We rent inspection robots to factories that glue, paint or coat large parts, and we need a new standard unit for the fleet.
It is a six-axis robot arm on a floor pedestal. Its head lays a fine water mist on a surface and photographs the droplets, which shows whether the surface is clean enough to bond.

1. Volume: 1,500 units a year.
2. Payload 20 kg. Reach 1,813 mm from the base axis to the wrist centre.
3. Joint speeds, from base to tool: 200, 175, 190, 430, 430 and 630 degrees/s.
4. No dead sector round the base.
5. Return to a taught point within 0.1 mm.
6. The arm's mounting face stands 700 mm above the floor, as our customers' cells expect. The floor plate fits in a 750 mm circle.
7. The arm weighs at most 300 kg, and the whole unit at most 450 kg, for our hoists and vans.
8. The tool face follows ISO 9409-1-50-7-M6, because renters fit other tools.
9. Our 400 V cabinets stay. They connect at the arm's foot by one size 16B motor plug (40 contacts and earth) and one M23 data plug with a serial link.
10. The head carries at least half a litre of water, with no water hose to the floor.
11. The arm is hosed down between rentals: IP65.
12. Renters make mistakes. If a joint runs into its end of travel at full speed with full load, only cheap parts may need changing.
13. Any motor comes off without parting a joint of the arm. The cable set is exchanged as one finished piece.
14. Cost aim: 25,000 euros a unit, without cabinet.
15. The maker is a mid-sized machine builder with machining, sheet metal, welding, painting and assembly. It buys from foundries, forges, moulders, gear cutters, hardeners, extruders, printing bureaus, electronics assemblers and the usual catalogues.

## Design

**What 20 kg at full stretch asks**

1. **Load case.** I place the 20 kg 150 mm ahead of the tool face. Link (780 mm) and forearm (873 mm from elbow to wrist centre) lie level, and the tool face is 153 mm further on. The load is then 1.956 m from the shoulder. With estimated group masses, A2 holds 20 × 9.81 × 1.956 = 384 Nm for the load, 199 for the link, 283 for the elbow group and 213 for forearm and wrist: about 1,080 Nm.

2. **No counterbalance.** A spring would relieve A2, but adds a wear part to a rental unit. A 1,600 Nm cycloidal reducer carries the load without it.

3. **Iron near the base, aluminium far out.** A kilogram in the link costs A2 about 4 Nm; one in the forearm costs 14 Nm. So base, column and link arm are ductile iron, which is cheap and stiff. The castings from the elbow outward are A356. This choice follows from the cost aim.

4. **Wrist motors at the elbow.** Putting the A5 and A6 motors (5.3 kg) at the wrist, about 0.91 m further out, would add 5.3 × 9.81 × 0.91 = 47 Nm to A2 and thicken the wrist. Instead, shafts run through the forearm. The price is bevel gears, a belt and coupled axes, which the controller must compensate.

**Six drives**

5. **Ratios follow from the speeds.** All motors and reducers are bought, and each reducer's own bearing pair carries its joint; A5 has a ball bearing opposite as well. A1 must bear about 1,275 Nm of tilt at rest, 3,200 Nm at A2's peak torque, and 60 N/mm² × 1,257 mm² × 0.146 m = 11 kNm when A2's buffer is crushed to half. The forces from the arm's weight and inertia come on top of the last two. All three sums go into the reducer order.

| Axis | Needed | Motor × ratio | Reducer | Motor speed |
|---|---|---|---|---|
| A1 | acceleration only | 9 × 120.75 = 1,087 Nm | 980 Nm | 4,025 rpm |
| A2 | 1,080 Nm | 12 × 141 = 1,692 | 1,600 | 4,110 |
| A3 | 330 | 6 × 126 = 756 | 800 | 3,990 |
| A4 | 59 | 2.4 × 74 = 178 | 130 | 5,300 |
| A5 | 59 | 2.1 × 74 = 155 | 80 | 5,300 |
| A6 | 10, load 50 mm off axis | 0.9 × 50 = 45 | 35 | 5,250 |

   Motor torques are before losses; the needs of A4 to A6 count the load alone. A1 moves about 210 kg m² with its rotor, so its 2,000 Nm peak reaches full speed in under 0.4 s.

6. **Joint screws hold by friction.** The link hangs on 24 M10 screws on a 148 mm circle: 24 × 45 kN × 0.12 × 0.074 m = 9.6 kNm, against a 3.2 kNm peak.

7. **A6 shaft 15 mm thick.** It spans 477 mm between bearings. At 10 mm it would whirl near 5,300 rpm, its running speed. At 15 mm that rises to about 8,000.

8. **Hobbed gears without ground flanks.** The spur pairs sit ahead of the reducers, which divide their play. On A1, 0.12 mm at the 92 mm wheel radius gives 0.12 / 92 / 36.75 × 1,966 = 0.07 mm at the tool face. This saves grinding but uses much of the 0.1 mm.

**Turning past a full circle, and hitting the end**

9. **Trailing stop on A1.** A fixed stop leaves a dead sector as wide as itself. Here a pin under the column pushes a sliding stop 23.8° each way, which gives ±185°.

10. **Replaceable polyurethane buffers.** A1 has 32 × 100 mm buffers: 80 cm³ × 15 J/cm³ = 1,200 J. A2 has 850 J and A3 230 J. They crush so that the castings need not. A2 goes forward to 135° from upright. Its 45 mm buffer, 146 mm from the axis, meets the stop 1.2° later and gives way by 22.5 / 146 = 0.154, or 8.8°. That makes 145°, and the link would reach the corners of the base at about 149°. With a range to 155° it would strike those corners before the buffer meets its stop, and the rim 0.7° after.

**Cables through a turning arm**

11. **Through the middle of A1.** The A1 reducer is hollow and its motor stands beside it, so the cables rise through a sleeve of 57 mm bore. A slack turn of 770 mm below takes the twist: 185° / 0.77 m = 240° per metre.

12. **One-sided link arm.** A fork round the elbow would need a second bearing in line with the reducer. A single hollow arm uses the reducer's bearings and shelters the conduit. The finished cable set is drawn through the sleeve and the link; open slots in the brackets and a keyhole in the arm's cover then take it from the side.

13. **Resolver board in the base.** It reads six resolvers and sends them over the serial link, so one data plug is enough.

**A head that brings its own water**

14. Bottle, pump and lens stand on the lower of two 8 mm aluminium decks, and the camera on the lens. Both decks are screwed to a back plate. The pump unit also gives the nozzle its carrier air. An adapter stays on the tool face, and six screws release the head.

**Making**

- Base, column, link arm and seven aluminium castings: sand cast, most of them round cores, then milled. Hollow shapes with undercuts rule out simple dies. Heavy bosses need risers or chills.
- Pedestal: 508 mm pipe between plates, welded; the top is faced afterwards.
- Spur gears: 16MnCr5, hobbed and case-hardened; the bevel gears are bought, and A1's wheel comes with its reducer. Shafts: C45, with hardened, ground seal tracks.
- Tool flange, gear plate, adapter, sleeve and spacers: turned. Stop pieces: milled.
- Brackets, window cover, panel and decks: laser cut, bent where needed.
- Head shells and light hood: injection moulded PP, since 1,500 a year pays for moulds.
- Nozzle holder: sintered nylon powder, because its hollow horn would not leave a mould.

**Assembly and service**

1. Lay the trailing stop in the base; fit the column with the A1 reducer, then sleeve, tray and A1 motor.
2. Fit the A2 drive and link arm.
3. Build wrist and elbow on benches, shimming the bevel pairs, and hang the arm on the link.
4. Draw in the cable set, then close its clamps and covers.
5. Anchor the pedestal, crane the robot onto its pins, bolt it.
6. Fill oil and grease, set the zeros with the gauges, fit adapter and head.

**Check against the brief**

- Reach: met, 160 + 780 + 873 = 1,813 mm.
- 20 kg: to be tested. The drives hold it, A2 with 1,080 of its 1,400 Nm rating, but the reducers' tilt ratings must be confirmed by their supplier.
- Speeds: to be tested. The motors run above the speed of their rated power, so the order names 4,110 rpm for A1 to A3 and, since the A5 motor also follows A4, 5,450 rpm for A4 to A6.
- No dead sector: met for the arm, ±185°. Missed with the head fitted: its own lines hang to the floor and have slack for scanning only. They must run along the arm and down A1's sleeve, with slack for ±185°; the room in its bore, and whether the camera line bears the twist, must be checked.
- 0.1 mm: to be tested; A1's gear play alone is 0.07 mm at the tool face. The play of the wrist's gears and the reducers' lost motion come on top, and one arc minute on A1 is already 0.57 mm. So each point must be approached from the same side, and the return measured before release; if it strays by more than 0.1 mm, A1's pair needs ground flanks and less play, and the reducers less lost motion.
- Mounting height and floor plate: met, 700 mm and 630 mm.
- Mass: 250 kg and 390 kg by estimate; weigh the first unit.
- Tool face: met, with seven M6 threads and a 6 mm dowel hole on a 50 mm circle, 63 mm outside and 31.5 mm bore, once the head's adapter and the pin under it are off.
- Plugs: met for the arm. An earth lead on a stud and the head's own lines come on top. Will the buyer accept the earth lead, and plugs for the head, as the serial link can't carry the camera's pictures?
- Water: met, 0.57 l below the bottle's shoulder.
- IP65: missed. O-rings and lip seals close the gear rooms, but the base has no seal to the pedestal, and the arm's window cover is a weak place, to be tested. A sealed plate must close the base from below, and the cables need a seal where they leave the column, or hose water would run down the sleeve and gather on the plate. So the two must come together. What has to be worked out is a seal round 39 loose wires, six cables and the head's four lines that still lets the set be drawn in as one piece.
- End-of-travel blow: missed on paper. With the rotors, the estimates are 1,290, 860 and 240 J, slightly above the buffers' ratings, and a load ahead of the flange, the arm's weight and a motor that still drives add more. A5's small buffers take 2 cm³ × 15 = 30 J, but the load alone can bring ½ × 20 × 0.303² × 7.5² = 52 J. A1, A2, A3 and A5 need buffers that take the whole blow, but bigger ones don't fit yet. A1's, crushed to half, would swell from 32 to 32 × √2 = 45 mm in a track 40 mm wide. Those of A2 and A3 nearly fill the flanks of their lugs, and longer ones would thin the lugs. A bigger one on A5 would meet the neck before the range ends. Track, lugs and A5's range have to be worked out anew. A2's blow also tilts A1 with over 11 kNm: its reducer must bear that unharmed, or A2 needs a longer, softer buffer. Drop tests must settle the ratings.
- Motor exchange: met for five, with the arm propped, since each brake leaves with its motor; missed for A6, which sits inside the arm behind the wrist. For A2 and A3 a bolted lock must replace the prop, which can slip or be forgotten; it must hold in any pose, since a dead motor can't drive to one. Where it can grip has to be worked out. For A4 and A5 the head or tool must come off first. Each motor is ordered with a sign on its housing that says what to do, so a spare brings its own. A6's is hidden until the wrist is off, so the sign on A5's motor speaks for A6 too. Will the buyer accept unscrewing the wrist for A6?
- Cable set in one piece: to be tried on the first unit.
- Cost: not costed. Suppliers' prices at 1,500 a year and the maker's own work have to be summed against the 25,000 euros before release. Iron castings, unground gears, reducers that double as joint bearings and moulded shells serve it.

Other trade-offs: A2's forward stop gives up 20° of travel to keep the link off the base, and the controller bars a zone over the plugs. The conduits bend tighter than is good for constant flexing, so they are wear parts. That stays open: their loops need wider bends, or the makers of conduit and cable must name a life at these radii, which then sets when the set is changed. Changing A1's buffers means lifting the column.

The model that follows doesn't have the lock, the base plate, the cable seal, the bigger buffers and the new way for the head lines yet. They hold up its release, and so do the buyer's answers, the tests, the cost sum and the conduits' bends or life.

design.py (build123d, millimetres) builds the pieces and their assembly, and ends with product, the parts list, where each made piece names the folder of its shop programs. Its other words: bodies: what moves as one, the first standing still; joins: how the copies of a body hold; joints: a tree, each at 0 in the pose drawn; stops: copies that meet at the end of a range; couples: gears, screws, belts and cables; followers: pushed along until they touch; order: each copy with the way it comes from, and how far; show: about six seconds of the product at work; stands: false if it is held, hung or bolted down; mounted: what a wall, door or bench holds; pushed: stays until it is moved on; yearly: how many are made in a year; spec: the ratings, loads, sizes and flows of such a product; drives: what moves each axis; tools: tool points with their payload; harnesses: wires and cables with their ends, holds and runs, cut to length. Part 1 of 5:

FILE: design.py
"""Six-axis industrial arm, 20 kg at 1,813 mm, on a pedestal, carrying a wettability inspection head."""
import math
from collections import namedtuple
from functools import cache

from build123d import *


CUT, KEEP, ARC = Mode.SUBTRACT, Mode.INTERSECT, "arc"

# ---- Axes
PEDESTAL_H = 700
SHOULDER_OUT, SHOULDER_UP, LINK, ELBOW_UP, FOREARM, FLANGE_OUT = 160, 520, 780, 150, 860, 153
HEAD_UP = 30  # the middle of the inspection head over the tool flange's axis
POSE = dict(A1=-40, A2=20, A3=42, A4=21, A5=-64, A6=-10)  # from link arm upright, forearm level
LIMITS = dict(A1=(-185, 185), A2=(-95, 135), A3=(-228, 85), A4=(-350, 350), A5=(-130, 130), A6=(-350, 350))

BASE = Pos(0, 0, PEDESTAL_H)
COLUMN = BASE * Rot(0, 0, POSE["A1"])
UPPER = COLUMN * Pos(SHOULDER_OUT, 0, SHOULDER_UP) * Rot(0, POSE["A2"], 0)
ARM = UPPER * Pos(0, 0, LINK) * Rot(0, POSE["A3"], 0)
WRIST = ARM * Pos(FOREARM, 0, ELBOW_UP) * Rot(POSE["A4"], 0, 0)
SWING = WRIST * Rot(0, POSE["A5"], 0)
TOOL = SWING * Pos(FLANGE_OUT, 0, 0) * Rot(POSE["A6"], 0, 0)
HEAD = TOOL * Pos(0, 0, HEAD_UP)

# ---- Standard sizes
PITCH = {3: 0.5, 4: 0.7, 5: 0.8, 6: 1, 8: 1.25, 10: 1.5, 12: 1.75, 16: 2, 20: 2.5}
CLEAR = {3: 3.4, 4: 4.5, 5: 5.5, 6: 6.6, 8: 9, 10: 11, 12: 13.5, 16: 17.5, 20: 22}
CAP = {3: (5.5, 2.5), 4: (7, 3), 5: (8.5, 4), 6: (10, 5), 8: (13, 6), 10: (16, 8), 12: (18, 10), 16: (24, 14), 20: (30, 17)}
BEARINGS = {6000: (10, 26, 8), 6200: (10, 30, 9), 6205: (25, 52, 15), 6800: (10, 19, 5), 6805: (25, 37, 7), 6807: (35, 47, 7), 6901: (12, 24, 6)}  # all sealed, 2RS
KEYS = {10: (3, 1.2), 12: (4, 1.5), 19: (6, 2.5), 24: (8, 3), 25: (4, 1.5), 34: (4, 1.5)}  # shaft: key width, height over it; the two tubes take small keys
DOWEL_LENGTH = {3: 8, 4: 8, 6: 12, 12: 24}
DIAMOND_LAND, DIAMOND_PRESS = 0.8, {3: 0.02, 4: 0.03, 6: 0.03, 12: 0.04}  # a diamond pin: the width of its head's two lands, and the oversize of its u6 shank
# Every fast shaft leaves its grease room through a lip seal, which runs on a hardened, ground track
Lip = namedtuple("Lip", "d outer width")
LIPS = {"Drive shaft seal": Lip(12, 22, 5), "Forearm seal": Lip(25, 33, 6), "Neck seal": Lip(25, 62, 7), "A6 shaft seal": Lip(10, 17, 3), "Cross shaft seal": Lip(10, 22, 7)}
DRIVE_LIP, FOREARM_LIP, NECK_LIP, A6_LIP, CROSS_LIP = LIPS.values()
# Shims are picked at assembly, in steps of 0.05. They set each bevel pair to 0.06 to 0.1 of backlash, and take the end play out of its bearings
SHIM, SHIMS = 0.5, {10: 16, 12: 18, 22: 32, 25: 32, 42: 52}  # bore: outside
STOCK, PILOT_PLAY, TIGHT, PRESS, FINE = 3, 0.04, 0.01, 0.02, 1  # FINE: the pitch of plug and connector threads

Motor = namedtuple("Motor", "side pilot pcd screw flange shaft shaft_l length plug way")
BIG_MOTOR = Motor(126, 110, 145, 8, 12, 24, 50, 195, 23, "side")
ELBOW_MOTOR = Motor(110, 95, 130, 8, 12, 19, 40, 180, 23, "side")
WRIST_MOTOR = Motor(80, 70, 90, 6, 8, 12, 30, 200, 17, "front")
ROLL_MOTOR = Motor(56, 40, 63, 5, 7, 10, 25, 130, 17, "back")
Reducer = namedtuple("Reducer", "od flange pcd count screw spigot spigot_l carrier out out_pcd out_count out_screw bore ratio")
A1_GEAR = Reducer(250, 30, 233, 16, 10, 199, 12, 176, 64, 140, 12, 12, 71, 36.75)
A2_GEAR = Reducer(242, 49, 220, 24, 8, 200, 20, 180, 61, 148, 24, 10, 28, 141)
A3_GEAR = Reducer(220, 43, 204, 30, 6, 186, 14, 160, 53, 126, 21, 10, 24, 126)
A4_GEAR = Reducer(134, 32, 121, 20, 5, 104, 20, 92, 41, 72, 8, 6, 34.2, 37)
A5_GEAR = Reducer(92, 20, 82, 12, 4, 72, 10, 62, 28, 48, 8, 6, 12.2, 37)
A6_GEAR = Reducer(84, 20, 74, 12, 4, 64, 17, 56, 22, 46, 8, 4, 10.2, 50)
Spur = namedtuple("Spur", "module teeth width")
A1_WHEEL, A1_PINION = Spur(2, 92, 14), Spur(2, 28, 18)
WRIST_WHEEL, WRIST_PINION = Spur(1, 56, 12), Spur(1, 28, 14)
OUTER_BEVEL, INNER_BEVEL = Spur(1.5, 28, 7), Spur(1.5, 16, 5)
BACKLASH = 0.03  # of the module, on each gear of a pair
GEAR_STEEL = "case-hardening steel 16MnCr5"
# Buffers of polyurethane, 60 Shore D, on a steel back. Crushed to half their height they bear 60 MPa and take up 15 J/cm3: 1,200 J on A1, 850 J on A2, 230 J on A3.
# The stretched arm with its load and the rotors brings 1,290, 860 and 240 J at full speed, slightly more than that. They are changed after such a blow
Buffer = namedtuple("Buffer", "d high stud stud_l edge")
A1_END, A2_END, WRIST_BUFFER = Buffer(32, 100, 8, 10, 8), Buffer(40, 45, 8, 10, 3), Buffer(16, 10, 4, 6, 1.5)
Block = namedtuple("Block", "long wide high back screw")
A3_END = Block(40, 20, 20, 3, 5)
OVERRUN = 1.2  # degrees from the controller's limit to the buffer
# Mastering: a probe on a gauge cartridge feels a notch across the joint, at zero of A1 to A5; A6 has two marks
GAUGE_THREAD, LONG_GAUGE, SHORT_GAUGE, NOTCH = 8, 46, 12, 1.5


# ---- Planes and features
def facing(normal, origin=(0, 0, 0)):
    """The plane that looks along a named axis. Its x is the piece's X, or Y on the two planes that look along X."""
    z = Vector(*(int(normal[0] + "1") * (normal[1] == a) for a in "XYZ"))
    return Plane(origin, x_dir=(0, 1, 0) if normal[1] == "X" else (1, 0, 0), z_dir=z)


UP, DOWN, LEFT, RIGHT, FRONT, BACK = map(facing, ("+Z", "-Z", "+Y", "-Y", "+X", "-X"))


def polar(r, angle):
    return r * math.cos(math.radians(angle)), r * math.sin(math.radians(angle))


def ring(pcd, count, start=0.0, at=(0, 0)):
    return [(at[0] + x, at[1] + y) for x, y in (polar(pcd / 2, start + 360 * k / count) for k in range(count))]


def turned(points, angle):
    c, s = polar(1, angle)
    return [(c * x - s * y, s * x + c * y, *more) for x, y, *more in points]


def grid(xs, ys):
    return [(x, y) for x in xs for y in ys]


def spun(profile, plane=UP):
    """A solid of revolution about the plane's normal; a point (r, z, radius) is rounded."""
    with BuildPart() as part:
        with BuildSketch(Plane.XZ):
            add(outline(profile))
        revolve(axis=Axis.Z)
    return plane * part.part


def bowed(points):
    spans = zip(points, points[1:] + points[:1], points[2:] + points[:2])
    return Wire([Edge.make_three_point_arc(a[:2], b[:2], c[:2]) if ARC in b else Edge.make_line(a[:2], b[:2]) for a, b, c in spans if ARC not in a])


def outline(points):
    """A flat face through the points; a point (x, y, radius) is rounded, and (x, y, ARC) lies on an arc between its neighbours."""
    face = Face(bowed(points) if any(ARC in p for p in points) else Wire.make_polygon([p[:2] for p in points]))
    for x, y, radius in (p for p in points if len(p) == 3 and ARC not in p):
        face = face.fillet_2d(radius, [face.vertices().sort_by_distance((x, y, 0))[0]])
    return face if face.normal_at().Z > 0 else -face


def rod(d, z0, z1, plane=UP, at=((0, 0),), mode=Mode.ADD):
    with Locations(*(plane.location * Pos(x, y, (z0 + z1) / 2) for x, y in at)):
        Cylinder(d / 2, abs(z1 - z0), mode=mode)


def block(x0, x1, y0, y1, z0, z1, mode=Mode.ADD):
    with Locations(((x0 + x1) / 2, (y0 + y1) / 2, (z0 + z1) / 2)):
        Box(abs(x1 - x0), abs(y1 - y0), abs(z1 - z0), mode=mode)


def slab(points, z0, z1, plane=UP, mode=Mode.ADD):
    extrude(plane.offset(z0) * outline(points), z1 - z0, dir=plane.z_dir, mode=mode)


def pad(points, z0, z1, plane=UP, draft=4):
    """A cast pad: the outline is its top, at z1."""
    top = outline(points)
    foot = Face(top.outer_wire().offset_2d((z1 - z0) * math.tan(math.radians(draft))))
    loft([plane.offset(z0) * foot, plane.offset(z1) * top], ruled=True)


def oblong(x0, x1, y0, y1, radius):
    return [(x0, y0, radius), (x1, y0, radius), (x1, y1, radius), (x0, y1, radius)]


def centred(half_x, half_y, radius):
    return oblong(-half_x, half_x, -half_y, half_y, radius)


def hoop(plane, half, top, bottom, corner, upper, lower, soft=7):
    """A section of four crowned sides: half wide, from bottom to top, its creases at +-corner and at the heights upper and lower."""
    corners = [(corner, lower), (corner, upper), (-corner, upper), (-corner, lower)]
    crowns = [(half, (upper + lower) / 2), (0, top), (-half, (upper + lower) / 2), (0, bottom)]
    arcs = [Edge.make_three_point_arc(corners[k], crowns[k], corners[(k + 1) % 4]) for k in range(4)]
    sides = [[(a @ u, a % u) for u in (soft / a.length + k / 4 * (1 - 2 * soft / a.length) for k in range(5))] for a in arcs]
    edges = []
    for side, after in zip(sides, sides[1:] + sides[:1]):
        edges.append(Edge.make_spline([p for p, _ in side], [side[0][1], side[-1][1]]))
        edges.append(Edge.make_spline([side[-1][0], after[0][0]], [side[-1][1], after[0][1]]))
    return plane * Face(Wire(edges))


def round_row(r):
    c = r / math.sqrt(2)
    return r, r, -r, c, c, -c


# Machined features of one side of a piece; levels are measured along that side's normal.
LEAD_IN = 0.6
RAMP_ANGLE, RAMP_ROUND = 20, 1  # a ramp is the lead-in that an O-ring is pushed over, to ISO 3601-2
Seat = namedtuple("Seat", "name d floor top at island fit lead ramp", defaults=((0, 0), 0, False, LEAD_IN, False))
Pocket = namedtuple("Pocket", "name x0 x1 y0 y1 floor top radius")
Groove = namedtuple("Groove", "name d floor top at bore")
Gland = namedtuple("Gland", "name x0 x1 y0 y1 floor top radius")  # an O-ring's groove in a face, by its centre line
Contour = namedtuple("Contour", "name points floor top")  # what lies round the outside of the points is cut away
Track = namedtuple("Track", "name points floor top")  # a cored slot, by the points of its sector
Holes = namedtuple("Holes", "name points d top depth kind pitch", defaults=("drill", 0))  # kind: drill, tap, flat, ream, sink
CORD, GLAND_W, GLAND_DEPTH = 3, 4, 2.3  # squeezed 23%, filled 77%
THIN_CORD, CORNER_GLAND = 1.5, 2.1  # an O-ring in the chamfer of a seat: squeezed 22%, filled 80%


def tapped(name, points, m, top, depth, pitch=0):
    return Holes(name, points, m, top, depth, "tap", pitch or PITCH[m])


def plug_holes(points, top, depth):
    return tapped("plug threads", points, 10, top, depth, FINE)


def sunk_plug(at, seat, depth):
    return [Holes("plug face", [at], 16, seat + 6, 6, "flat"), plug_holes([at], seat, depth)]


def seal_seat(s, top, at=(0, 0), sunk=0):
    return Seat("seal seat", s.outer, top - s.width - sunk, top, at, fit=True)


def dowel_holes(points, d, top):
    return Holes("dowel holes", points, d, top, DOWEL_LENGTH[d] / 2 + 0.5, "ream")


def case_pin_angle(g):
    """Midway between two screws."""
    return 0 if g.count == 12 else 180 / g.count


def case_dowel(g, top):
    """It clocks a reducer whose case bears a reference notch."""
    return dowel_holes([polar(g.pcd / 2, case_pin_angle(g))], 3 if g.screw < 6 else 6, top)


def buffer_hole(at, top, b):
    return tapped("buffer threads", at, b.stud, top, b.stud_l + 1.5 * PITCH[b.stud])


def gauge_hole(at, top, through):
    return tapped("gauge thread", [at], GAUGE_THREAD, top, through + 2 * FINE, FINE)


def notch(at, top):
    """A cone of 90 degrees: the tip of a countersink."""
    return Holes("reference notch", [at], 8, top + 4.5 - NOTCH, 0.5, "sink")


def round_gland(bore, top, at=(0, 0)):
    r = (bore + CORD) / 2
    return gland(r, r, r, top, at)


def gland(half_x, half_y, radius, top, at):
    return Gland("O-ring groove", at[0] - half_x, at[0] + half_x, at[1] - half_y, at[1] + half_y, top - GLAND_DEPTH, top, radius)


def gland_face(f, grow=0.0):
    if math.isclose(f.x1 - f.x0, 2 * f.radius):
        return Pos(f.x0 + f.radius, f.y0 + f.radius) * Face(Wire.make_circle(f.radius + grow))
    return outline(oblong(f.x0 - grow, f.x1 + grow, f.y0 - grow, f.y1 + grow, f.radius + grow))


def sector(inner, outer, turn, along, radius):
    """A part of a ring, even about x. Its ends lie square to a buffer whose middle stands at the angle turn, and so far along from that middle."""
    half = lambda r: turn + math.degrees(math.asin(along / r))
    return [p for r, s in ((outer, 1), (inner, -1)) for p in ((*polar(r, -s * half(r)), radius), (r, 0, ARC), (*polar(r, s * half(r)), radius))]


def cutters(f):
    """What a feature takes away, in the frame of its side."""
    if isinstance(f, Track):
        return [Solid.extrude(Pos(0, 0, f.floor) * outline(f.points), (0, 0, f.top - f.floor))]
    if isinstance(f, Pocket):
        return [Solid.extrude(Pos(0, 0, f.floor) * outline(oblong(f.x0, f.x1, f.y0, f.y1, f.radius)), (0, 0, f.top - f.floor))]
    if isinstance(f, (Gland, Contour)):
        outer, inner = (gland_face(f, GLAND_W / 2), gland_face(f, -GLAND_W / 2)) if isinstance(f, Gland) else (Pos(outline(f.points).center()) * Face.make_rect(150, 150), outline(f.points))
        return [Solid.extrude(Pos(0, 0, f.floor) * Face(outer.outer_wire(), [inner.outer_wire()]), (0, 0, f.top - f.floor))]
    r = f.d / 2
    if isinstance(f, Holes):
        end, tip = f.top - f.depth, math.tan(math.radians(20))
        if f.kind == "tap":
            core, deep = r - f.pitch / 2, end - 2.5 * f.pitch
            foot = [(r, end), (core, end), (core, deep), (0, deep - core * tip)]
        elif f.kind == "sink":
            foot = [(r, end), (0, end - r)]
        else:
            foot = [(r, end), (0, end - r * tip * (f.kind != "flat"))]
        tool = spun([(0, f.top), (r, f.top), *foot])
        return [Pos(x, y) * tool for x, y in f.points]
    inner = f.island / 2 if isinstance(f, Seat) else 0
    outside, inside = [(r, f.top)], [(inner, f.top)]
    if isinstance(f, Seat) and f.fit and inner:
        inside = [(inner - f.lead, f.top), (inner, f.top - f.lead)]
    elif isinstance(f, Seat) and f.ramp:
        outside = [(r, f.top - f.lead / math.tan(math.radians(RAMP_ANGLE)), RAMP_ROUND), (r + f.lead, f.top)]
    elif isinstance(f, Seat) and f.fit:
        outside = [(r, f.top - f.lead), (r + f.lead, f.top)]
    return [Pos(*f.at) * spun([(inner, f.floor), (r, f.floor), *outside, *inside])]


def machined(blank, sides):
    with BuildPart() as part:
        add(blank)
        for plane, features in sides:
            for feature in features:
                add([plane * c for c in cutters(feature)], mode=CUT, clean=False)
    return part.part


# ---- Pedestal
PEDESTAL_D, PEDESTAL_WALL, PEDESTAL_TOP_D, PEDESTAL_PLATE = 508, 10, 498, 25
FOOT_D, FOOT_T, ANCHORS = 630, 20, ring(570, 8)
FOOT_OPENING, TOP_OPENING, ANCHOR_HOLE = 440, 280, 20
BASE_BOLTS = grid((-156, 156), (-156, 156))
BASE_PINS = [(-190, -120), (-190, 120)]  # a round pin and a diamond pin
PEDESTAL_TOP_SIDES = [(UP, [Seat("robot face", PEDESTAL_TOP_D + 4, 0, 1, island=TOP_OPENING + 20)]), (UP, [tapped("base bolts", BASE_BOLTS, 20, 0, 30), dowel_holes(BASE_PINS, 12, 0)])]


def make_pedestal_foot():
    with BuildPart() as part:
        rod(FOOT_D, 0, FOOT_T)
        rod(FOOT_OPENING, 0, FOOT_T, mode=CUT)
        rod(ANCHOR_HOLE, 0, FOOT_T, at=ANCHORS, mode=CUT)
    return part.part


def make_pedestal_tube():
    with BuildPart() as part:
        rod(PEDESTAL_D, FOOT_T, PEDESTAL_H - PEDESTAL_PLATE + 1)
        rod(PEDESTAL_D - 2 * PEDESTAL_WALL, 0, PEDESTAL_H, mode=CUT)
    return part.part


def pedestal_top_blank():
    with BuildPart() as part:
        rod(PEDESTAL_TOP_D, 1 - PEDESTAL_PLATE, 1)
        rod(TOP_OPENING, -PEDESTAL_PLATE, 1, mode=CUT)
    return part.part


def make_pedestal_top():
    return machined(pedestal_top_blank(), PEDESTAL_TOP_SIDES)


# ---- Base frame
DRUM_R, DRUM_WALL, BASE_FOOT, RIM_R, RIM_LOW, RIM_TOP = 183, 7, 22, 234, 281, 303
BOX_BACK, BOX_HALF, BOX_TOP, BOX_MID = 240, 118, 254, 138
BOX_CORE_R = 150  # the box's hollow ends outside the wall of the reducer's well
A1_FACE = 292  # the reducer's case meets the column here
DECK_TOP = A1_FACE - A1_GEAR.out
DECK_LOW = DECK_TOP - 16
FORK_FLAT, FORK_HALF, FORK_TURN = 224, 130, 47
PANEL_SCREWS = [(x, y - BOX_MID) for x, y in grid((-104, 0, 104), (-102, 0, 102)) if (x, y) != (0, 0)]
SLEEVE_SCREWS = ring(86, 4, 45)
A1_DRAIN, BASE_EARTH = polar(51, 195), polar(58, 225)  # under the deck, each between two carrier screws
DRAIN_AT = (-170, -110)  # a hose leads the oil to a port in the far wall of the box
TRAY_X, TRAY_Y, TRAY_SEAT = -100, 8, 11  # the tray's leg, and the level of its recess under the foot
TRAY_SCREWS = grid((-182,), (-TRAY_Y - 18, -TRAY_Y + 18))
DECK_GLAND, SLEEVE_GLAND, PANEL_GLAND = round_gland(116, DECK_TOP), round_gland(70, -DECK_LOW), gland(98, 96, 16, BOX_BACK, (0, -BOX_MID))
STOP_R, BOLT_SEAT, BASE_WASHER = 222, BASE_FOOT - 2, (34, 21, 0, 3)  # washer to ISO 7092
# A1 turns more than once round: a pin under the column pushes a trailing stop along its track, until one of its two buffers meets the track's end
WELL_D, WELL_FLOOR, TRACK_IN, TRACK_OUT, TRACK_FLOOR, TRACK_AT = 378, 293, 137, 177, 255, 15
STOP_PIN, STOP_PIN_L, STOP_PIN_OUT, STOP_PIN_BITE = 25, 45, 10, 0.05  # the ridges of its grooves bite in the reamed hole; drawn plain
STOP_PIN_R, TRAILER_SPLAY, TRAILER_BUFFER = 175, 30, (153.5, 20)  # degrees from the trailing stop's middle to a buffer's; the radius and height of that
STOP_PIN_AT = polar(STOP_PIN_R, 180 + TRACK_AT)
TRAILER_TRAVEL = LIMITS["A1"][1] + OVERRUN - 180 + TRAILER_SPLAY - math.degrees(math.asin((A1_END.high - STOP_PIN) / 2 / STOP_PIN_R))


def track(grow=0):
    return turned(sector(TRACK_IN - grow, TRACK_OUT + grow, TRAILER_SPLAY + TRAILER_TRAVEL, A1_END.high / 2 + grow, 10.5 + grow), TRACK_AT)


GAUGE_AT = (48, -140)
STOP_HOLES = [polar(STOP_R, a) for a in range(0, 360, 15) if not 20 < a % 180 < 75]
BASE_SIDES = [
    (DOWN, [Pocket("foot", -262, 212, -207, 207, 0, STOCK + 1, 40), Seat("deck underside", 168, -DECK_LOW, -DECK_LOW + STOCK + 1),
            tapped("sleeve screws", SLEEVE_SCREWS, 5, -DECK_LOW, 10), Holes("base bolts", BASE_BOLTS, CLEAR[20], 0, BASE_FOOT + 2),
            SLEEVE_GLAND, plug_holes([A1_DRAIN], -DECK_LOW, 16), tapped("earth screw", [BASE_EARTH], 5, -DECK_LOW, 9.5), dowel_holes(BASE_PINS, 12, 0),
            Pocket("tray seat", -206, -140, -TRAY_Y - 36, -TRAY_Y + 36, -TRAY_SEAT, 0, 5.5), tapped("tray screws", TRAY_SCREWS, 5, -TRAY_SEAT, 15),
            *(Groove("back spot face", 35, -BASE_FOOT - 2, -BOLT_SEAT, at, CLEAR[20]) for at in BASE_BOLTS)]),
    (UP, [Seat("rim", 530, RIM_TOP, RIM_TOP + STOCK + 1), Seat("carrier seat", A1_GEAR.carrier, DECK_TOP, DECK_TOP + 3, fit=True),
          Seat("sleeve bore", 65, DECK_LOW - 1, DECK_TOP), Holes("carrier screws", ring(A1_GEAR.out_pcd, A1_GEAR.out_count), CLEAR[12], DECK_TOP, 18),
          Seat("oil way", 110, DECK_TOP - 1.5, DECK_TOP), DECK_GLAND, Seat("well", WELL_D, WELL_FLOOR, RIM_TOP),
          Track("stop track", track(), TRACK_FLOOR, WELL_FLOOR), notch(GAUGE_AT, WELL_FLOOR)]),
    (BACK, [Pocket("panel face", -190, 190, -BOX_TOP - 14, 20, BOX_BACK, BOX_BACK + STOCK + 1, 40), PANEL_GLAND, tapped("panel screws", PANEL_SCREWS, 5, BOX_BACK, 11)])]
RIM_SIDES = [
    (UP, [tapped("stop holes", STOP_HOLES, 12, RIM_TOP, 27)]), (LEFT, [Holes("drain port", [DRAIN_AT], 14.25, BOX_HALF, DRUM_WALL + 2)]),
    *((Plane((0, 0, (RIM_LOW + RIM_TOP) / 2), x_dir=(*polar(1, a + 90), 0), z_dir=(*polar(1, a), 0)),
       [tapped("fork pocket screws", grid((-65, 65), (0,)), 12, FORK_FLAT, 20), tapped("fork pocket stud", [(0, 0)], 6, FORK_FLAT, 10)]) for a in (FORK_TURN, FORK_TURN + 180))]


def track_boss():
    """It joins the drum to the wall of the reducer's well, and backs each end of the track."""
    with BuildPart() as part:
        slab(turned(sector(TRACK_IN - 4, DRUM_R - 1, TRAILER_SPLAY + TRAILER_TRAVEL, A1_END.high / 2 + 12, 1), TRACK_AT), TRACK_FLOOR - DRUM_WALL, WELL_FLOOR)
    return part.part


@cache
def base_skin():
    with BuildPart() as part:
        add(spun([(0, 5), (DRUM_R, 5), (DRUM_R, RIM_LOW, 8), (RIM_R, RIM_LOW, 3), (RIM_R, RIM_TOP + STOCK), (0, RIM_TOP + STOCK)]))
        forks = Plane.XY.rotated((0, 0, FORK_TURN))
        slab(oblong(-FORK_FLAT, FORK_FLAT, -300, 300, 4), 0, 320, forks, KEEP)
        for s in (-1, 1):
            slab(oblong(s * 170, s * FORK_FLAT, -FORK_HALF, FORK_HALF, 4), RIM_LOW, RIM_TOP + STOCK, forks)
        slab(oblong(-BOX_BACK - STOCK, 190, -185, 185, 32), -STOCK, BASE_FOOT)
        slab([(-BOX_HALF, 5), (BOX_HALF, 5), (BOX_HALF, BOX_TOP, 12), (-BOX_HALF, BOX_TOP, 12)], -BOX_BACK - STOCK, -100, FRONT)
    return part.part


@cache
def base_room():
    """The hollow under the deck with the connector box, and the reducer's well above it."""
    r = DRUM_R - DRUM_WALL
    with BuildPart() as part:
        slab(oblong(-BOX_HALF + 7, BOX_HALF - 7, 24, BOX_TOP - 7, 10), -BOX_BACK + 18, -132, FRONT)
        rod(2 * BOX_CORE_R, 0, BOX_TOP, mode=CUT)
        add(spun([(0, -40), (r - 14, -40), (r - 12, 14), (r, 30, 6), (r, WELL_FLOOR - 9, 8), (140, WELL_FLOOR - 9, 6), (138, 240, 8), (112, DECK_LOW + 6, 8), (86, DECK_LOW + 6),
                  (82, DECK_LOW - STOCK), (29, DECK_LOW - STOCK), (29, DECK_TOP + 3), (110, DECK_TOP + 3, 4), (130, 246, 4), (132, WELL_FLOOR + STOCK),
                  (WELL_D / 2 - STOCK, WELL_FLOOR + STOCK, 3), (WELL_D / 2 - STOCK, RIM_TOP + STOCK), (WELL_D / 2 - 5, RIM_TOP + 40), (0, RIM_TOP + 40)]))
        add(track_boss(), mode=CUT)
        slab(track(-STOCK), TRACK_FLOOR + STOCK, RIM_TOP)
        slab(oblong(-94, 94, BOX_MID - 92, BOX_MID + 92, 12), -BOX_BACK - 40, -200, FRONT)
    return part.part


def base_casting():
    return base_skin() - base_room()


def make_base_frame():
    return machined(base_casting(), BASE_SIDES + RIM_SIDES)


# ---- Rotating column
PLATE_R, PLATE_LOW, PLATE_EDGE, PLATE_PAD, DOME_TOP = 203, RIM_TOP + 2, 315, 324, 344
PLATE_FLAT, PLATE_CORNER = 192, 91  # its corners pass inside the heads of stop screws in the rim
PAN_D, PAN_LOW, PINION_FLOOR = 320, WELL_FLOOR + 2, 303  # the oil pan under the A1 gears turns in the base's well
A1_MOTOR_AT, A1_MOTOR_Z = polar(A1_WHEEL.module * (A1_WHEEL.teeth + A1_PINION.teeth) / 2, 150), 356
BARREL_R, A2_FACE, A2_MOTOR_Y = 136, 55, 32
A2_RIGHT, A2_LEFT = facing("-Y", (SHOULDER_OUT, 0, SHOULDER_UP)), facing("+Y", (SHOULDER_OUT, 0, SHOULDER_UP))
A1_CASE_SCREWS = [polar(A1_GEAR.pcd / 2, -150 + 22.5 * (k + 0.5)) for k in range(1, A1_GEAR.count - 1)]  # none under the pinion
BRACKET_AT, BRACKET_TURN = (-68, -133), 25
BRACKET_FOOT = grid((-22, 22), (22,))
BRACKET_SCREWS = [tuple((Pos(*BRACKET_AT) * Rot(0, 0, BRACKET_TURN) * Pos(x, -y)).position)[:2] for x, y in BRACKET_FOOT]
CLAMP_SCREWS = grid((-20,), (-38, 38))
A1_BUFFER_SCREWS, COLUMN_PLUG, COLUMN_EARTH, SPOT_Z = grid((161, 179), (0,)), (20, 80), (-78, -32), DOME_TOP - 1.5
A1_MOTOR_GLAND, A2_MOTOR_GLAND = round_gland(116, A1_MOTOR_Z, A1_MOTOR_AT), round_gland(116, A2_MOTOR_Y)
A2_PLUGS = {(0, -78): A2_MOTOR_Y, (-46, 178): 44}  # place and level of the filler, and of the drain at the sump's floor
DOG_HALF, DOG_HEEL = 15, 195  # the heel of the A1 buffer lies in a notch of the plate, whose flanks take the blow
# The link arm's two stop lugs: the joint's place along the link, the lug's angle and radii from it, and its levels.
# Each flank lies back from a radius at the angle splay, so that its buffer points the way it travels
Lug = namedtuple("Lug", "z turn near far tip root splay back")
A3_SPLAY = (180 - (LIMITS["A3"][1] - LIMITS["A3"][0]) / 2 - OVERRUN) / 2
LUGS = A2_LUG, A3_LUG = Lug(0, 105, 124, 168, 61, 105, 18, A2_END.high / 2), Lug(LINK, -90, 113, 157, 94, 115, A3_SPLAY, A3_END.high / 2)
GAUGE_SCREWS = ring(40, 2, 45, GAUGE_AT)
COLUMN_SIDES = [
    (DOWN, [Seat("case face", 258, -A1_FACE, -A1_FACE + 6), Seat("pan underside", PAN_D + 24, -PAN_LOW, -A1_FACE + 1, island=A1_GEAR.od),
            Seat("plate underside", 440, -PLATE_LOW, -PAN_LOW, island=PAN_D), Holes("stop pin", [(STOP_PIN_AT[0], -STOP_PIN_AT[1])], STOP_PIN, -PLATE_LOW, STOP_PIN_L - STOP_PIN_OUT + 1, "ream"),
            Holes("gauge hole", [(GAUGE_AT[0], -GAUGE_AT[1])], GAUGE_THREAD, -PAN_LOW, PLATE_PAD - PAN_LOW + 1, "ream"),
            Seat("case seat", A1_GEAR.spigot, -A1_FACE - 13, -A1_FACE, fit=True), Seat("gear room", 194, -326, -A1_FACE - 13),
            Seat("seal seat", 85, -336, -326, fit=True), Seat("cable way", 67, -DOME_TOP - 5, -336), tapped("case screws", A1_CASE_SCREWS, 10, -A1_FACE, 19),
            Holes("counterbores", A1_BUFFER_SCREWS, 17, -PAN_LOW, PLATE_LOW + 10 - PAN_LOW, "flat"), Holes("buffer screws", A1_BUFFER_SCREWS, CLEAR[10], -PLATE_LOW - 10, 11),
            Pocket("buffer notch", DOG_HEEL - 6, DOG_HEEL + 20, -DOG_HALF, DOG_HALF, -PLATE_PAD - 0.5, -PLATE_LOW, 5.5)]),
    (UP, [Pocket("A1 motor face", A1_MOTOR_AT[0] - 72, A1_MOTOR_AT[0] + 72, A1_MOTOR_AT[1] - 72, A1_MOTOR_AT[1] + 72, A1_MOTOR_Z, A1_MOTOR_Z + 5, 11),
          Seat("A1 motor pilot", BIG_MOTOR.pilot, A1_MOTOR_Z - 5, A1_MOTOR_Z, A1_MOTOR_AT, fit=True), Seat("pinion room", 66, PINION_FLOOR, A1_MOTOR_Z - 5, A1_MOTOR_AT),
          tapped("A1 motor screws", ring(BIG_MOTOR.pcd, 4, 45, A1_MOTOR_AT), 8, A1_MOTOR_Z, 16), tapped("fittings", BRACKET_SCREWS + GAUGE_SCREWS, 6, PLATE_PAD, 12),
          tapped("clamp screws", CLAMP_SCREWS, 5, DOME_TOP + 8, 10), Holes("plug face", [COLUMN_PLUG], 16, DOME_TOP, DOME_TOP - SPOT_Z, "flat"),
          Seat("earth face", 40, SPOT_Z, DOME_TOP, (-69, -41)), plug_holes([COLUMN_PLUG], SPOT_Z, 20), tapped("earth screw", [COLUMN_EARTH], 5, SPOT_Z, 9.5), A1_MOTOR_GLAND]),
    (A2_RIGHT, [Seat("case face", 246, A2_FACE, 110), Seat("case seat", A2_GEAR.spigot, A2_FACE - 22, A2_FACE, fit=True),
                tapped("case screws", ring(A2_GEAR.pcd, A2_GEAR.count), 8, A2_FACE, 19), case_dowel(A2_GEAR, A2_FACE)]),
    (A2_LEFT, [Seat("A2 motor face", 186, A2_MOTOR_Y, A2_MOTOR_Y + 5), Seat("A2 motor pilot", BIG_MOTOR.pilot, 5, A2_MOTOR_Y, fit=True),
               tapped("A2 motor screws", ring(BIG_MOTOR.pcd, 4, 45), 8, A2_MOTOR_Y, 16), A2_MOTOR_GLAND,
               *(Holes("drain face", [at], 18, y + 2, 2, "flat") for at, y in A2_PLUGS.items() if y > A2_MOTOR_Y), *(plug_holes([at], y, 28) for at, y in A2_PLUGS.items())])]


COLUMN_NECK = [(313, 84, 96, 116), (321, 85, 68, 80), (334, 90, 54, 58), (358, 103, 56, 45), (390, 128, 70, 41), (440, 150, 92, 39)]  # height, middle, half length, half width


def neck_section(z, x, a, b):
    return hoop(Plane((x, -12, z)), a, b, -b, 0.86 * a, 0.86 * b, -0.86 * b, 0.35 * min(a, b))


def ledge(grow):
    """Its two ends lie flat against the A2 buffers, just beyond the range."""
    rear, front = (A2_LUG.turn - limit - s * (OVERRUN + A2_LUG.splay) for limit, s in zip(LIMITS["A2"], (-1, 1)))
    ends = [turned([(r, s * A2_LUG.back, 3) for r in (108, A2_LUG.far - 2 + grow / 6)], a) for a, s in ((front, -1), (rear, 1))]
    middle = (rear + front) / 2 + 180
    return outline([*ends[0], (*polar(A2_LUG.far + grow, middle), 70), *ends[1][::-1], (*polar(112, middle), 4)])


@cache
def column_skin():
    with BuildPart() as part:
        add(spun([(0, A1_FACE - STOCK), (127, A1_FACE - STOCK), (128, PAN_LOW - 2.5), (PAN_D / 2 + 2, PAN_LOW - 2.5), (PAN_D / 2 + STOCK, PLATE_LOW - STOCK),
                  (PLATE_R, PLATE_LOW - STOCK), (PLATE_R, PLATE_EDGE, 3), (118, PLATE_PAD - 1, 12), (106, DOME_TOP, 10), (0, DOME_TOP)]))
        slab(oblong(-PLATE_CORNER, PLATE_CORNER, -PLATE_FLAT, PLATE_FLAT, 4), PLATE_LOW - STOCK, PLATE_EDGE + 1)
        block(-250, 250, -PLATE_FLAT, PLATE_FLAT, 250, 400, KEEP)
        slab(oblong(-36, 36, -36, 6, 6), PLATE_LOW, PLATE_PAD, Plane((*BRACKET_AT, 0)).rotated((0, 0, BRACKET_TURN)))
        slab(oblong(-65, 65, -65, 65, 16), PLATE_LOW, A1_MOTOR_Z + STOCK, Plane((*A1_MOTOR_AT, 0)))
        slab(oblong(130, PLATE_R + 5, -DOG_HALF - 12, DOG_HALF + 12, 6), PLATE_LOW - STOCK, PLATE_PAD)
        for angle in (-25, 25):  # a tab on the plate's edge to each side of the buffer
            slab(turned(oblong(PLATE_R - 14, PLATE_R + 5, -15, 15, 4), angle), PLATE_LOW - STOCK, PLATE_EDGE + 2)
        rod(62, PLATE_LOW, PLATE_PAD, at=[GAUGE_AT])
        rod(STOP_PIN + 23, PLATE_LOW, PLATE_LOW + STOP_PIN_L - STOP_PIN_OUT, at=[STOP_PIN_AT])  # boss of the stop pin
        slab(oblong(-42, 38, -54, 54, 20), PLATE_PAD, DOME_TOP + 8)
        loft([neck_section(*row) for row in COLUMN_NECK])
        add(spun([(0, -A2_FACE - STOCK), (BARREL_R - 8, -A2_FACE - STOCK, 3), (BARREL_R, -8, 10), (BARREL_R - 14, A2_MOTOR_Y + STOCK, 10), (0, A2_MOTOR_Y + STOCK)], A2_LEFT))
        loft([A2_RIGHT.offset(y) * ledge(grow) for y, grow in ((30, 26), (62, 9), (104, 0))], ruled=True)
        slab([(60, 100), (104, 84, 3), (80, 116, 3), (30, 136, 3), (20, 110)], -14, 26, A2_RIGHT)  # pad on the barrel
        drain, level = [*A2_PLUGS.items()][1]
        rod(26, 10, level + 2, A2_LEFT, [drain])
    return part.part


@cache
def column_rooms():
    """The gear rooms of A1 and A2; the hollow neck is A2's oil sump."""
    with BuildPart() as lower:
        add(spun([(0, 250), (92, 250), (94, A1_FACE - STOCK), (94, 323), (30, 323), (30, 385), (0, 385)]))
        rod(58, 307, 395, at=[A1_MOTOR_AT])
    with BuildPart() as upper:
        add(spun([(0, -140), (96, -140), (96, -30), (92, 8, 8), (52, 8), (52, 75), (0, 75)], A2_LEFT))
        loft([neck_section(z + 2, x, a - 17, b) for (z, x, a, _), b in zip(COLUMN_NECK[2:], (42, 33, 19, 16))])
    return [lower.part, upper.part]


def column_casting():
    return column_skin() - column_rooms()


def make_rotating_column():
    return machined(column_casting(), COLUMN_SIDES)


# ---- Link arm; its depths are measured from the arm's middle plane toward the right
A2_OUT, A3_FACE = A2_FACE + A2_GEAR.out, 72
A3_OUT = A3_FACE + A3_GEAR.out
A2_FLOOR, A3_FLOOR = A2_OUT + 18, A3_OUT + 18
LINK_RIDGE = [(-115, 157), (0, 205), (122, 238), (250, 256), (400, 264), (520, 261), (616, 249), (690, 230), (780, 199), (885, 159)]  # along the link, and depth
LINK_BELLY = [(-115, 119), (0, 129), (200, 148), (380, 157), (520, 159), (640, 153), (780, 135), (885, 122)]
LINK_FLANK = [(110, 88), (240, 72), (380, 63), (500, 64), (640, 78)]  # along the link, and half width
LINK_LOW_R, LINK_TOP_R, LINK_WALL = 103, 92, 8
LINK_CROWN = [(100, -1), (190, 2), (280, 14)]  # depth, and how far the flanks lean in there
LINK_FALL, BACK_ROUND, BELLY_ROUND, RIM_ROUND, TAIL_ROUND = 0.15, 13, 18, 3, 42  # the back's slope to both sides of its ridge; radii of the edges
LINK_BOSSES = {167: 252, 616: 256}  # place along the link: top of the boss
BOSS_PITCH, HUB_TOP = 36, 152
SMALL_BOSSES, SMALL_BOSS_TOP = grid((-52, 52), (674,)), 229
LinkEnd = namedtuple("LinkEnd", "z face hub floor r end half")  # a hub toward the reducer, and a pocket of radius r with a tail toward the waist
LINK_ENDS = [LinkEnd(0, A2_OUT - 3, LINK_LOW_R - 4, A2_FLOOR, 85, 120, 50), LinkEnd(LINK, A3_OUT - 3, LINK_TOP_R - 4, A3_FLOOR, 75, 680, 47)]
TAIL_FLOOR, SADDLE_AT, SADDLE_PITCH = 158, (0, 98), 60
# Behind each stop lug the belly is thickened from flank to flank: how far along the link, and to what depth
Backing = namedtuple("Backing", "end depth")
LUG_BACKINGS, BACKING_TAPER, LUG_ROUND = (Backing(172, 168), Backing(618, 172)), 4, 18
GUIDE_AT, GUIDE_GAP = 400, 48  # two T-ribs keep the conduit in the middle of the channel
GUIDE_RIB = [(0, 22, 4), (6, 22, 1.5), (6, 3, 3), (46, 3)]  # half of one, from its face; it is thinner than the wall, and freezes first
LINK_EARTH = (-22, 34)
LINK_GLANDS = [round_gland(46, -A2_OUT), round_gland(46, -A3_OUT, (0, -LINK))]
ELBOW = (0, LINK)


def wedge(lug, turn, at=(0, 0), flanks=0.0, ends=0.0, radius=5):
    """A stop's outline round a joint, grown on its flanks and at its ends."""
    c, s = polar(1, lug.splay)
    near, far = ((u, (u * s - lug.back + flanks) / c) for u in (lug.near - ends, lug.far + ends))
    return [(at[0] + x, at[1] + y, radius) for x, y in turned([(near[0], -near[1]), (far[0], -far[1]), far, near], turn)]


def lug_plane(lug, turn, at, level, normal):
    frame = RIGHT.location * Pos(0, lug.z) * Rot(0, 0, lug.turn + turn)
    return Plane(frame * facing(normal, (*at, level)).location)


def link_end(k, z, g, out, floor):
    """Both sides of the shoulder end (0) or the elbow end (1)."""
    boss, boss_y = [*LINK_BOSSES.items()][k]
    harness = [] if k else [tapped("saddle screws", ring(SADDLE_PITCH, 2, at=SADDLE_AT), 8, TAIL_FLOOR, 11), tapped("earth screw", [LINK_EARTH], 5, floor - 6, 8.2)]
    lug = LUGS[k]
    return [(LEFT, [Seat("reducer face", g.od + 4, 3 - out, -105, (0, -z)), Seat("carrier seat", g.carrier, -out, 3 - out, (0, -z), fit=True),
                    Holes("carrier screws", ring(g.out_pcd, g.out_count, at=(0, -z)), CLEAR[10], -out, 19), plug_holes([(0, -z)], -out, 20), LINK_GLANDS[k],
                    Contour("lug flanks", wedge(lug, -lug.turn, (0, -z), ends=4, radius=1), -lug.root, -lug.tip)]),
            (RIGHT, [Seat("screw face", g.out_pcd + 20, floor, floor + 4, (0, z)), Seat("recess", (112, 94)[k], floor - 6, floor, (0, z)),
                     *harness, tapped("boss threads", ring(BOSS_PITCH, 2, at=(0, boss)), 8, boss_y, 26)])]


LINK_SIDES = [(side, low + high) for (side, low), (_, high) in zip(link_end(0, 0, A2_GEAR, A2_OUT, A2_FLOOR), link_end(1, LINK, A3_GEAR, A3_OUT, A3_FLOOR))]
LUG_FLANKS = [lug_plane(lug, s * lug.splay, ((lug.near + lug.far) / 2, -s * lug.back), (lug.tip + lug.root) / 2, normal) for lug in LUGS for s, normal in ((1, "+Y"), (-1, "-Y"))]
LUG_BACKS = [lug_plane(lug, 0, (lug.far, 0), lug.tip + 17, "+X") for lug in LUGS]
LUG_SIDES = [*((p, [buffer_hole([(0, 0)], 0, A2_END)]) for p in LUG_FLANKS[:2]), *((p, [tapped("buffer screws", [(0, 0)], A3_END.screw, 0, 8.2)]) for p in LUG_FLANKS[2:]),
             *((p, [gauge_hole((0, 0), 0, lug.far - lug.near)]) for p, lug in zip(LUG_BACKS, LUGS))]


def link_plan(depth, inset):
    """The waisted outline seen along the shoulder axis."""
    low, top = polar(LINK_LOW_R - inset, 7), polar(LINK_TOP_R - inset, -4)
    flank = [low, *((x - inset, z) for z, x in LINK_FLANK), (top[0], LINK + top[1])]
    with BuildSketch(RIGHT.offset(depth)) as plan:
        with BuildLine():
            for s in (-1, 1):
                Spline([(s * x, z) for x, z in flank], tangents=[polar(1, 90 + 7 * s), polar(1, 90 - 4 * s)])
            ThreePointArc((-low[0], low[1]), (0, inset - LINK_LOW_R), low)
            ThreePointArc((-top[0], LINK + top[1]), (0, LINK + LINK_TOP_R - inset), flank[-1])
        make_face()
    return plan.sketch


def link_bow(points, x, shift, depth):
    """Seen from the front: what lies between a bowed line and a plain depth."""
    line = [(shift - y, z) for z, y in points]
    with BuildSketch(FRONT.offset(x)) as bow:
        with BuildLine():
            Spline(line)
            Polyline(line[0], (-depth, line[0][1]), (-depth, line[-1][1]), line[-1])
        make_face()
    return bow.sketch


@cache
def link_body(wall):
    with BuildPart() as part:
        loft([link_plan(depth, wall + lean) for depth, lean in LINK_CROWN])
        loft([link_bow(LINK_RIDGE, x, wall + abs(x) * LINK_FALL, 90) for x in (-110, 0, 110)], ruled=True, mode=KEEP)
        extrude(link_bow(LINK_BELLY, -110, -wall, 300), 220, dir=FRONT.z_dir, mode=KEEP)
        for side, radius in ((-1, BACK_ROUND), (1, BELLY_ROUND)):
            faces = part.faces().filter_by(lambda f: side * f.normal_at().Y > 0.9)
            fillet([e for f in faces for e in f.edges() if abs((e @ 0.4).X) > 1], radius - wall)
    return part.part


def link_mouth(e, grow=0):
    """A pocket's outline: round over the screw ring, with a tail by which the conduit leaves."""
    s, r, half, tail = math.copysign(1, e.end - e.z), e.r + grow, e.half + grow, abs(e.end - e.z) + grow
    x, z = polar(r, math.degrees(math.atan2(tail, half) - math.acos(r / math.hypot(tail, half))))
    return [(u, e.z + s * v, *more) for u, v, *more in ((x, z), (half, tail, TAIL_ROUND + grow), (-half, tail, TAIL_ROUND + grow), (-x, z), (0, -r, ARC))]


@cache
def link_with_lugs():
    """Both stop lugs run into the belly, and are rounded at their roots."""
    with BuildPart() as part:
        add(link_body(0))
        for lug in LUGS:
            loft([RIGHT.offset(y) * outline(wedge(lug, lug.turn, (0, lug.z), flanks)) for y, flanks in ((lug.tip, STOCK - 1), (TAIL_FLOOR, STOCK + 2))], ruled=True)
            fillet(part.edges(Select.NEW), LUG_ROUND)
    return part.part

def link_pads():
    """Hubs and bosses."""
    with BuildPart() as part:
        add([spun([(0, e.face - STOCK), (e.hub - 1, e.face - STOCK), (e.hub, HUB_TOP), (0, HUB_TOP)], facing("-Y", (0, 0, e.z))) for e in LINK_ENDS])
        for z, y in LINK_BOSSES.items():
            pad([(0, z - 5, 6), (29, z - 17, 6), (29, z + 17, 6), (0, z + 5, 6), (-29, z + 17, 6), (-29, z - 17, 6)], y - 19, y, RIGHT, 10)
        add([spun([(0, 217), (13, 217), (10, SMALL_BOSS_TOP, 3), (0, SMALL_BOSS_TOP)], facing("-Y", (x, 0, z))) for x, z in SMALL_BOSSES])
    return part.part


def channel_floor(e, backing):
    """From a pocket's tail toward the waist: it rises behind the stop lug, and tapers into the belly."""
    s, run_out = math.copysign(1, e.end - e.z), 2 * LINK_WALL
    start = e.end + 2 * s
    return [(-TAIL_FLOOR, start, RIM_ROUND), (-backing.depth, start + s * (backing.depth - TAIL_FLOOR), LUG_ROUND), (-backing.depth, backing.end),
            (run_out - backing.depth, backing.end + s * BACKING_TAPER * run_out)]


@cache
def link_channel():
    """For the conduit, from pocket to pocket."""
    low, top = map(channel_floor, LINK_ENDS, LUG_BACKINGS)
    with BuildPart() as part:
        add(link_body(LINK_WALL))
        slab([(-TAIL_FLOOR, 86), (-300, 86), (-300, 700), (-TAIL_FLOOR, 700), *top, *low[::-1]], -120, 120, FRONT, KEEP)
        for s in (-1, 1):
            slab([(s * (GUIDE_GAP / 2 + x), GUIDE_AT + side * z, *radius) for side in (-1, 1) for x, z, *radius in GUIDE_RIB[::side]], 130, 300, RIGHT, CUT)
    return part.part


@cache
def link_casting():
    with BuildPart() as part:
        add(link_with_lugs())
        extrude([RIGHT.offset(TAIL_FLOOR) * outline(link_mouth(e)) for e in LINK_ENDS], 110, dir=RIGHT.z_dir, mode=CUT)
        fillet(part.edges(Select.NEW).filter_by(lambda e: abs((e @ 0.4).X) > 1), RIM_ROUND)
        add(link_pads())
        add(link_channel(), mode=CUT)
        for e in LINK_ENDS:
            rod(2 * e.r - 1, e.floor + STOCK, TAIL_FLOOR + 1, RIGHT, [(0, e.z)], CUT)
    return part.part


def make_link_arm():
    return machined(link_casting(), LINK_SIDES + LUG_SIDES)


# ---- Arm housing
ARM_BACK, ARM_FRONT, ARM_R, ARM_WALL, A3_MOTOR_Y = 68, 315, 75, 7, 6
AHEAD, ASTERN = facing("+X", (0, 0, ELBOW_UP)), facing("-X", (0, 0, ELBOW_UP))
SHAFT_ANGLES = dict(A4=12, A5=168)
SHAFTS = {axis: polar(WRIST_WHEEL.module * (WRIST_WHEEL.teeth + WRIST_PINION.teeth) / 2, a) for axis, a in SHAFT_ANGLES.items()}
ARM_ROWS = [(-ARM_BACK - STOCK, 92, 56, -38, 88, 50, -33), (10, 88, 66, -52, 82, 50, -40), (100, 81, 71, -66, 71, 50, -47), (190, 76, 74, -73, 59, 52, -52),
            (262, *round_row(ARM_R - 0.5)), (ARM_FRONT - 14, *round_row(ARM_R - 0.5))]
ARM_BOSSES, ARM_BOSS_TOP = (12, 178), 234
ARM_PAD_Y, ARM_PAD_SCREWS = 79, grid((180, 202, 228, 254), (132,))
POCKET_ANGLES = (45, 135, 225, 315)
ARM_SCREWS = [polar(67, a + b) for a in POCKET_ANGLES for b in (-21, -7, 7, 21)]
ARM_SCREW_SEAT = ARM_FRONT - 14
GEAR_PLATE_D, GEAR_PLATE_X, GEAR_PLATE_T = 118, ARM_FRONT - 4, 20
ARM_DOWEL, NECK_DOWEL = (67, 0), (58, 0)
GEAR_PLATE_SCREWS = grid((-16, 16), (-49, 49))
WINDOW_X, WINDOW_Y, WINDOW_PAD = 128, 83, 85
CLIP_SCREW, REAR_CLIP_SCREW, A3_PLUG, ARM_EARTH = (16, -68), (-48, -74), (0, 68), (64, 8)
ARM_STOP_AT = 90 + sum(LIMITS["A3"]) / 2  # its flanks lie flat against the A3 buffers, just beyond the range
A3_MOTOR_GLAND, WINDOW_GLAND = round_gland(100, A3_MOTOR_Y), gland(60, 37.5, 14, WINDOW_Y, (WINDOW_X, -ELBOW_UP))
WINDOW_SCREWS = grid((WINDOW_X - 66, WINDOW_X + 66), (-ELBOW_UP - 24, -ELBOW_UP + 24))


ARM_SIDES = [
    (RIGHT, [Seat("case face", 224, A3_FACE, 116), Seat("case seat", A3_GEAR.spigot, A3_FACE - 16, A3_FACE, fit=True),
             tapped("case screws", ring(A3_GEAR.pcd, A3_GEAR.count), 6, A3_FACE, 15), tapped("bracket screws", ARM_PAD_SCREWS[:2], 6, ARM_PAD_Y, 22),
             tapped("spare threads", ARM_PAD_SCREWS[2:], 6, ARM_PAD_Y, 12), case_dowel(A3_GEAR, A3_FACE)]),
    (LEFT, [Seat("A3 motor face", 160, A3_MOTOR_Y, A3_MOTOR_Y + 4), Seat("A3 motor pilot", ELBOW_MOTOR.pilot, -20, A3_MOTOR_Y, fit=True),
            tapped("A3 motor screws", ring(ELBOW_MOTOR.pcd, 4, 45), 8, A3_MOTOR_Y, 16), plug_holes([A3_PLUG], A3_MOTOR_Y, 28),
            Pocket("window face", WINDOW_X - 76, WINDOW_X + 84, -ELBOW_UP - 52, -ELBOW_UP + 52, WINDOW_Y, WINDOW_Y + 4, 10.5), A3_MOTOR_GLAND, WINDOW_GLAND,
            tapped("cover screws", WINDOW_SCREWS, 5, WINDOW_Y, 17), tapped("clip and earth screws", [CLIP_SCREW, ARM_EARTH], 5, A3_MOTOR_Y, 12),
            tapped("rear clip screw", [REAR_CLIP_SCREW], 5, A3_MOTOR_Y + STOCK, 12)]),
    (AHEAD, [Seat("wrist face", 156, ARM_FRONT, ARM_FRONT + 5), Seat("gear plate seat", GEAR_PLATE_D, GEAR_PLATE_X, ARM_FRONT, fit=True),
             tapped("gear plate screws", GEAR_PLATE_SCREWS, 5, GEAR_PLATE_X, 13), Holes("wrist screws", ARM_SCREWS, CLEAR[6], ARM_FRONT, 17), dowel_holes([ARM_DOWEL], 6, ARM_FRONT)]),
    (ASTERN, [Pocket("motor face", -105, 105, -68, 46, ARM_BACK, ARM_BACK + 4, 11),
              *(f for y, z in SHAFTS.values() for f in (Seat("motor pilot", WRIST_MOTOR.pilot, ARM_BACK - 21, ARM_BACK, (y, -z), fit=True),
                                                         tapped("motor screws", ring(WRIST_MOTOR.pcd, 4, 45, (y, -z)), 6, ARM_BACK, 14)))]),
    (UP, [*(Pocket("load boss", x - 18, x + 18, -36, 36, ARM_BOSS_TOP, ARM_BOSS_TOP + 3, 10.5) for x in ARM_BOSSES), tapped("load bosses", grid(ARM_BOSSES, (0,)), 10, ARM_BOSS_TOP, 12)])]


def screw_pockets(plane, floor_r, start, end):
    """Four pockets between four ribs, for the heads of a ring of screws."""
    with BuildPart() as part:
        add(spun([(floor_r, end), (floor_r, start + 8, 7), (floor_r + 30, start - 8), (floor_r + 30, end)], plane))
        slab([(-14, -100), (14, -100), (14, 100), (-14, 100)], start - 10, end, plane, CUT)
        slab([(-100, -13), (0, -16), (100, -13), (100, 13), (0, 16), (-100, 13)], start - 10, end, plane, CUT)
    return part.part


def arm_web(inset):
    return outline([(inset - 62, 60), (40, inset - 92, 10), (168 - inset, 22 + inset, 16), (178 - inset, 130), (inset - 62, 130)])


@cache
def arm_skin():
    with BuildPart() as part:
        loft([hoop(AHEAD.offset(x), *row) for x, *row in ARM_ROWS])
        add(screw_pockets(AHEAD, 60.5, 254, ARM_FRONT), mode=CUT)
        rod(2 * ARM_R, ARM_SCREW_SEAT, ARM_FRONT + STOCK, AHEAD)
        add(spun([(0, -A3_FACE - STOCK), (110, -A3_FACE - STOCK), (112, 0), (111, A3_MOTOR_Y + STOCK, 4), (0, A3_MOTOR_Y + STOCK)], LEFT))
        loft([RIGHT.offset(y) * arm_web(d) for y, d in ((-5, 3), (0, 0), (58, 2), (62, 5))], ruled=True)
        loft([RIGHT.offset(y) * outline(wedge(A3_LUG._replace(near=116), ARM_STOP_AT, (0, 0), flanks, ends, 4 + ends))
              for y, flanks, ends in ((56, 8, 1.5), (A3_LUG.tip - 3, 0.4, 0.6), (A3_LUG.root - 1, -0.2, 0), (A3_LUG.root + 1, -2, -2))], ruled=True)
        for x in ARM_BOSSES:
            loft([Plane((x, 0, z)) * outline([(-w, -28, 5), (w, -28, 5), (w + 2, 0), (w, 28, 5), (-w, 28, 5), (-w - 2, 0)]) for z, w in ((206, 14), (ARM_BOSS_TOP + 3, 10))])
            slab([(-40, ARM_BOSS_TOP + 1), (0, ARM_BOSS_TOP + 2), (40, ARM_BOSS_TOP + 1), (0, ARM_BOSS_TOP + 30)], x - 15, x + 15, FRONT, CUT)  # draft on the stock
        pad(oblong(168, 266, 121, 143, 8), 60, ARM_PAD_Y, RIGHT)
        pad(oblong(WINDOW_X - 75, WINDOW_X + 75, -ELBOW_UP - 42, -ELBOW_UP + 42, 10), 55, WINDOW_PAD, LEFT)
    return part.part


@cache
def arm_rooms():
    """The tunnel for the drive shafts and the A6 motor, and the A3 gear room."""
    w = ARM_WALL
    rows = [(-ARM_BACK + 20, 83, 50, -33, 79, 42, -27), *((x, a - w, b - w, c + w, d - w, e - w, f + w) for x, a, b, c, d, e, f in ARM_ROWS[1:3]),
            (190, 66, 64, -66, 52, 46, -46), (250, 55, 47, -47, 42, 34, -34), (285, 53, 41, -41, 42, 31, -31), (ARM_FRONT + 40, 53, 41, -41, 42, 31, -31)]
    with BuildSketch(RIGHT.offset(3)) as in_web:
        add(arm_web(9))
        Circle(114, mode=CUT)
        Rectangle(140, 400, mode=CUT)
        with Locations(polar(140, ARM_STOP_AT)):  # a rib leads the blow on the stop into both walls
            Rectangle(10, 90, rotation=ARM_STOP_AT, mode=CUT)
    with BuildPart() as tunnel:
        loft([hoop(AHEAD.offset(x), *row) for x, *row in rows], ruled=True)
        rod(WRIST_MOTOR.pilot - 2 * STOCK, -ARM_BACK - 40, -40, AHEAD, SHAFTS.values())
        pad(oblong(WINDOW_X - 56, WINDOW_X + 56, -ELBOW_UP - 33, -ELBOW_UP + 33, 10), 30, WINDOW_PAD + 30, LEFT, 1.5)
        extrude(in_web.sketch, 51, dir=RIGHT.z_dir)
    return [tunnel.part, spun([(0, -A3_FACE - 45), (88, -A3_FACE - 45), (90, -52), (84, -18, 8), (44, -18), (44, 0), (43, 50), (0, 50)], LEFT)]


def arm_casting():
    return arm_skin() - arm_rooms()


def make_arm_housing():
    return machined(arm_casting(), ARM_SIDES)


# ---- A4 housing, on the forearm axis; lengths from the elbow
A4_FACE, A4_ROOM_END, A4_PLUG, A4_PLUG_Z = 420, 392, (352, 0), 69
HOLDER_Z, HOLDER_T, HOLDER_SCREWS, A4_GAUGE_X = 70, 8, grid((381, 397), (0,)), 468  # the A4 gauge's holder, under the housing
HOLDER_DOWELS = grid((372, 406), (0,))
A4_SIDES = [
    (BACK, [Seat("arm face", 156, -ARM_FRONT, 4 - ARM_FRONT), Seat("gear plate seat", GEAR_PLATE_D, -GEAR_PLATE_X - GEAR_PLATE_T - 2, -ARM_FRONT, fit=True),
            Seat("gear room", 117, -A4_ROOM_END, -GEAR_PLATE_X - GEAR_PLATE_T - 2), tapped("wrist screws", ARM_SCREWS, 6, -ARM_FRONT, 13), dowel_holes([ARM_DOWEL], 6, -ARM_FRONT)]),
    (FRONT, [Seat("case face", 140, A4_FACE, A4_FACE + 4), Seat("case seat", A4_GEAR.spigot, A4_ROOM_END - 1, A4_FACE, fit=True),
             tapped("case screws", ring(A4_GEAR.pcd, A4_GEAR.count), 5, A4_FACE, 15)]),
    (UP, sunk_plug(A4_PLUG, A4_PLUG_Z, 14)),
    (DOWN, [*sunk_plug(A4_PLUG, A4_PLUG_Z, 14), Pocket("holder seat", 364, 432, -14, 14, HOLDER_Z, HOLDER_Z + 4, 10.5), tapped("holder screws", HOLDER_SCREWS, 4, HOLDER_Z, 7.2),
            dowel_holes(HOLDER_DOWELS, 4, HOLDER_Z)])]


def a4_casting():
    with BuildPart() as part:
        add(spun([(56, ARM_FRONT - STOCK), (ARM_R - 0.5, ARM_FRONT - STOCK), (ARM_R - 1.5, 345), (67, A4_FACE + STOCK), (48, A4_FACE + STOCK), (49, A4_ROOM_END - STOCK), (54, A4_ROOM_END - STOCK, 3)], FRONT))
        loft([FRONT.offset(x) * outline(oblong(-half, half, -z, -60, 2)) for x, half, z in ((320, 11.5, 73.2), (412, 10, 71.6))], ruled=True)
    return part.part


def make_a4_housing():
    return machined(a4_casting(), A4_SIDES)


# ---- Forearm tube; lengths from the wrist centre
A4_OUT = A4_FACE + A4_GEAR.out - FOREARM
NECK_FACE, NECK_R, NECK_SPIGOT = -148, 66, 80
TUBE_WAIST, TUBE_COLLAR = -245, NECK_FACE - 22
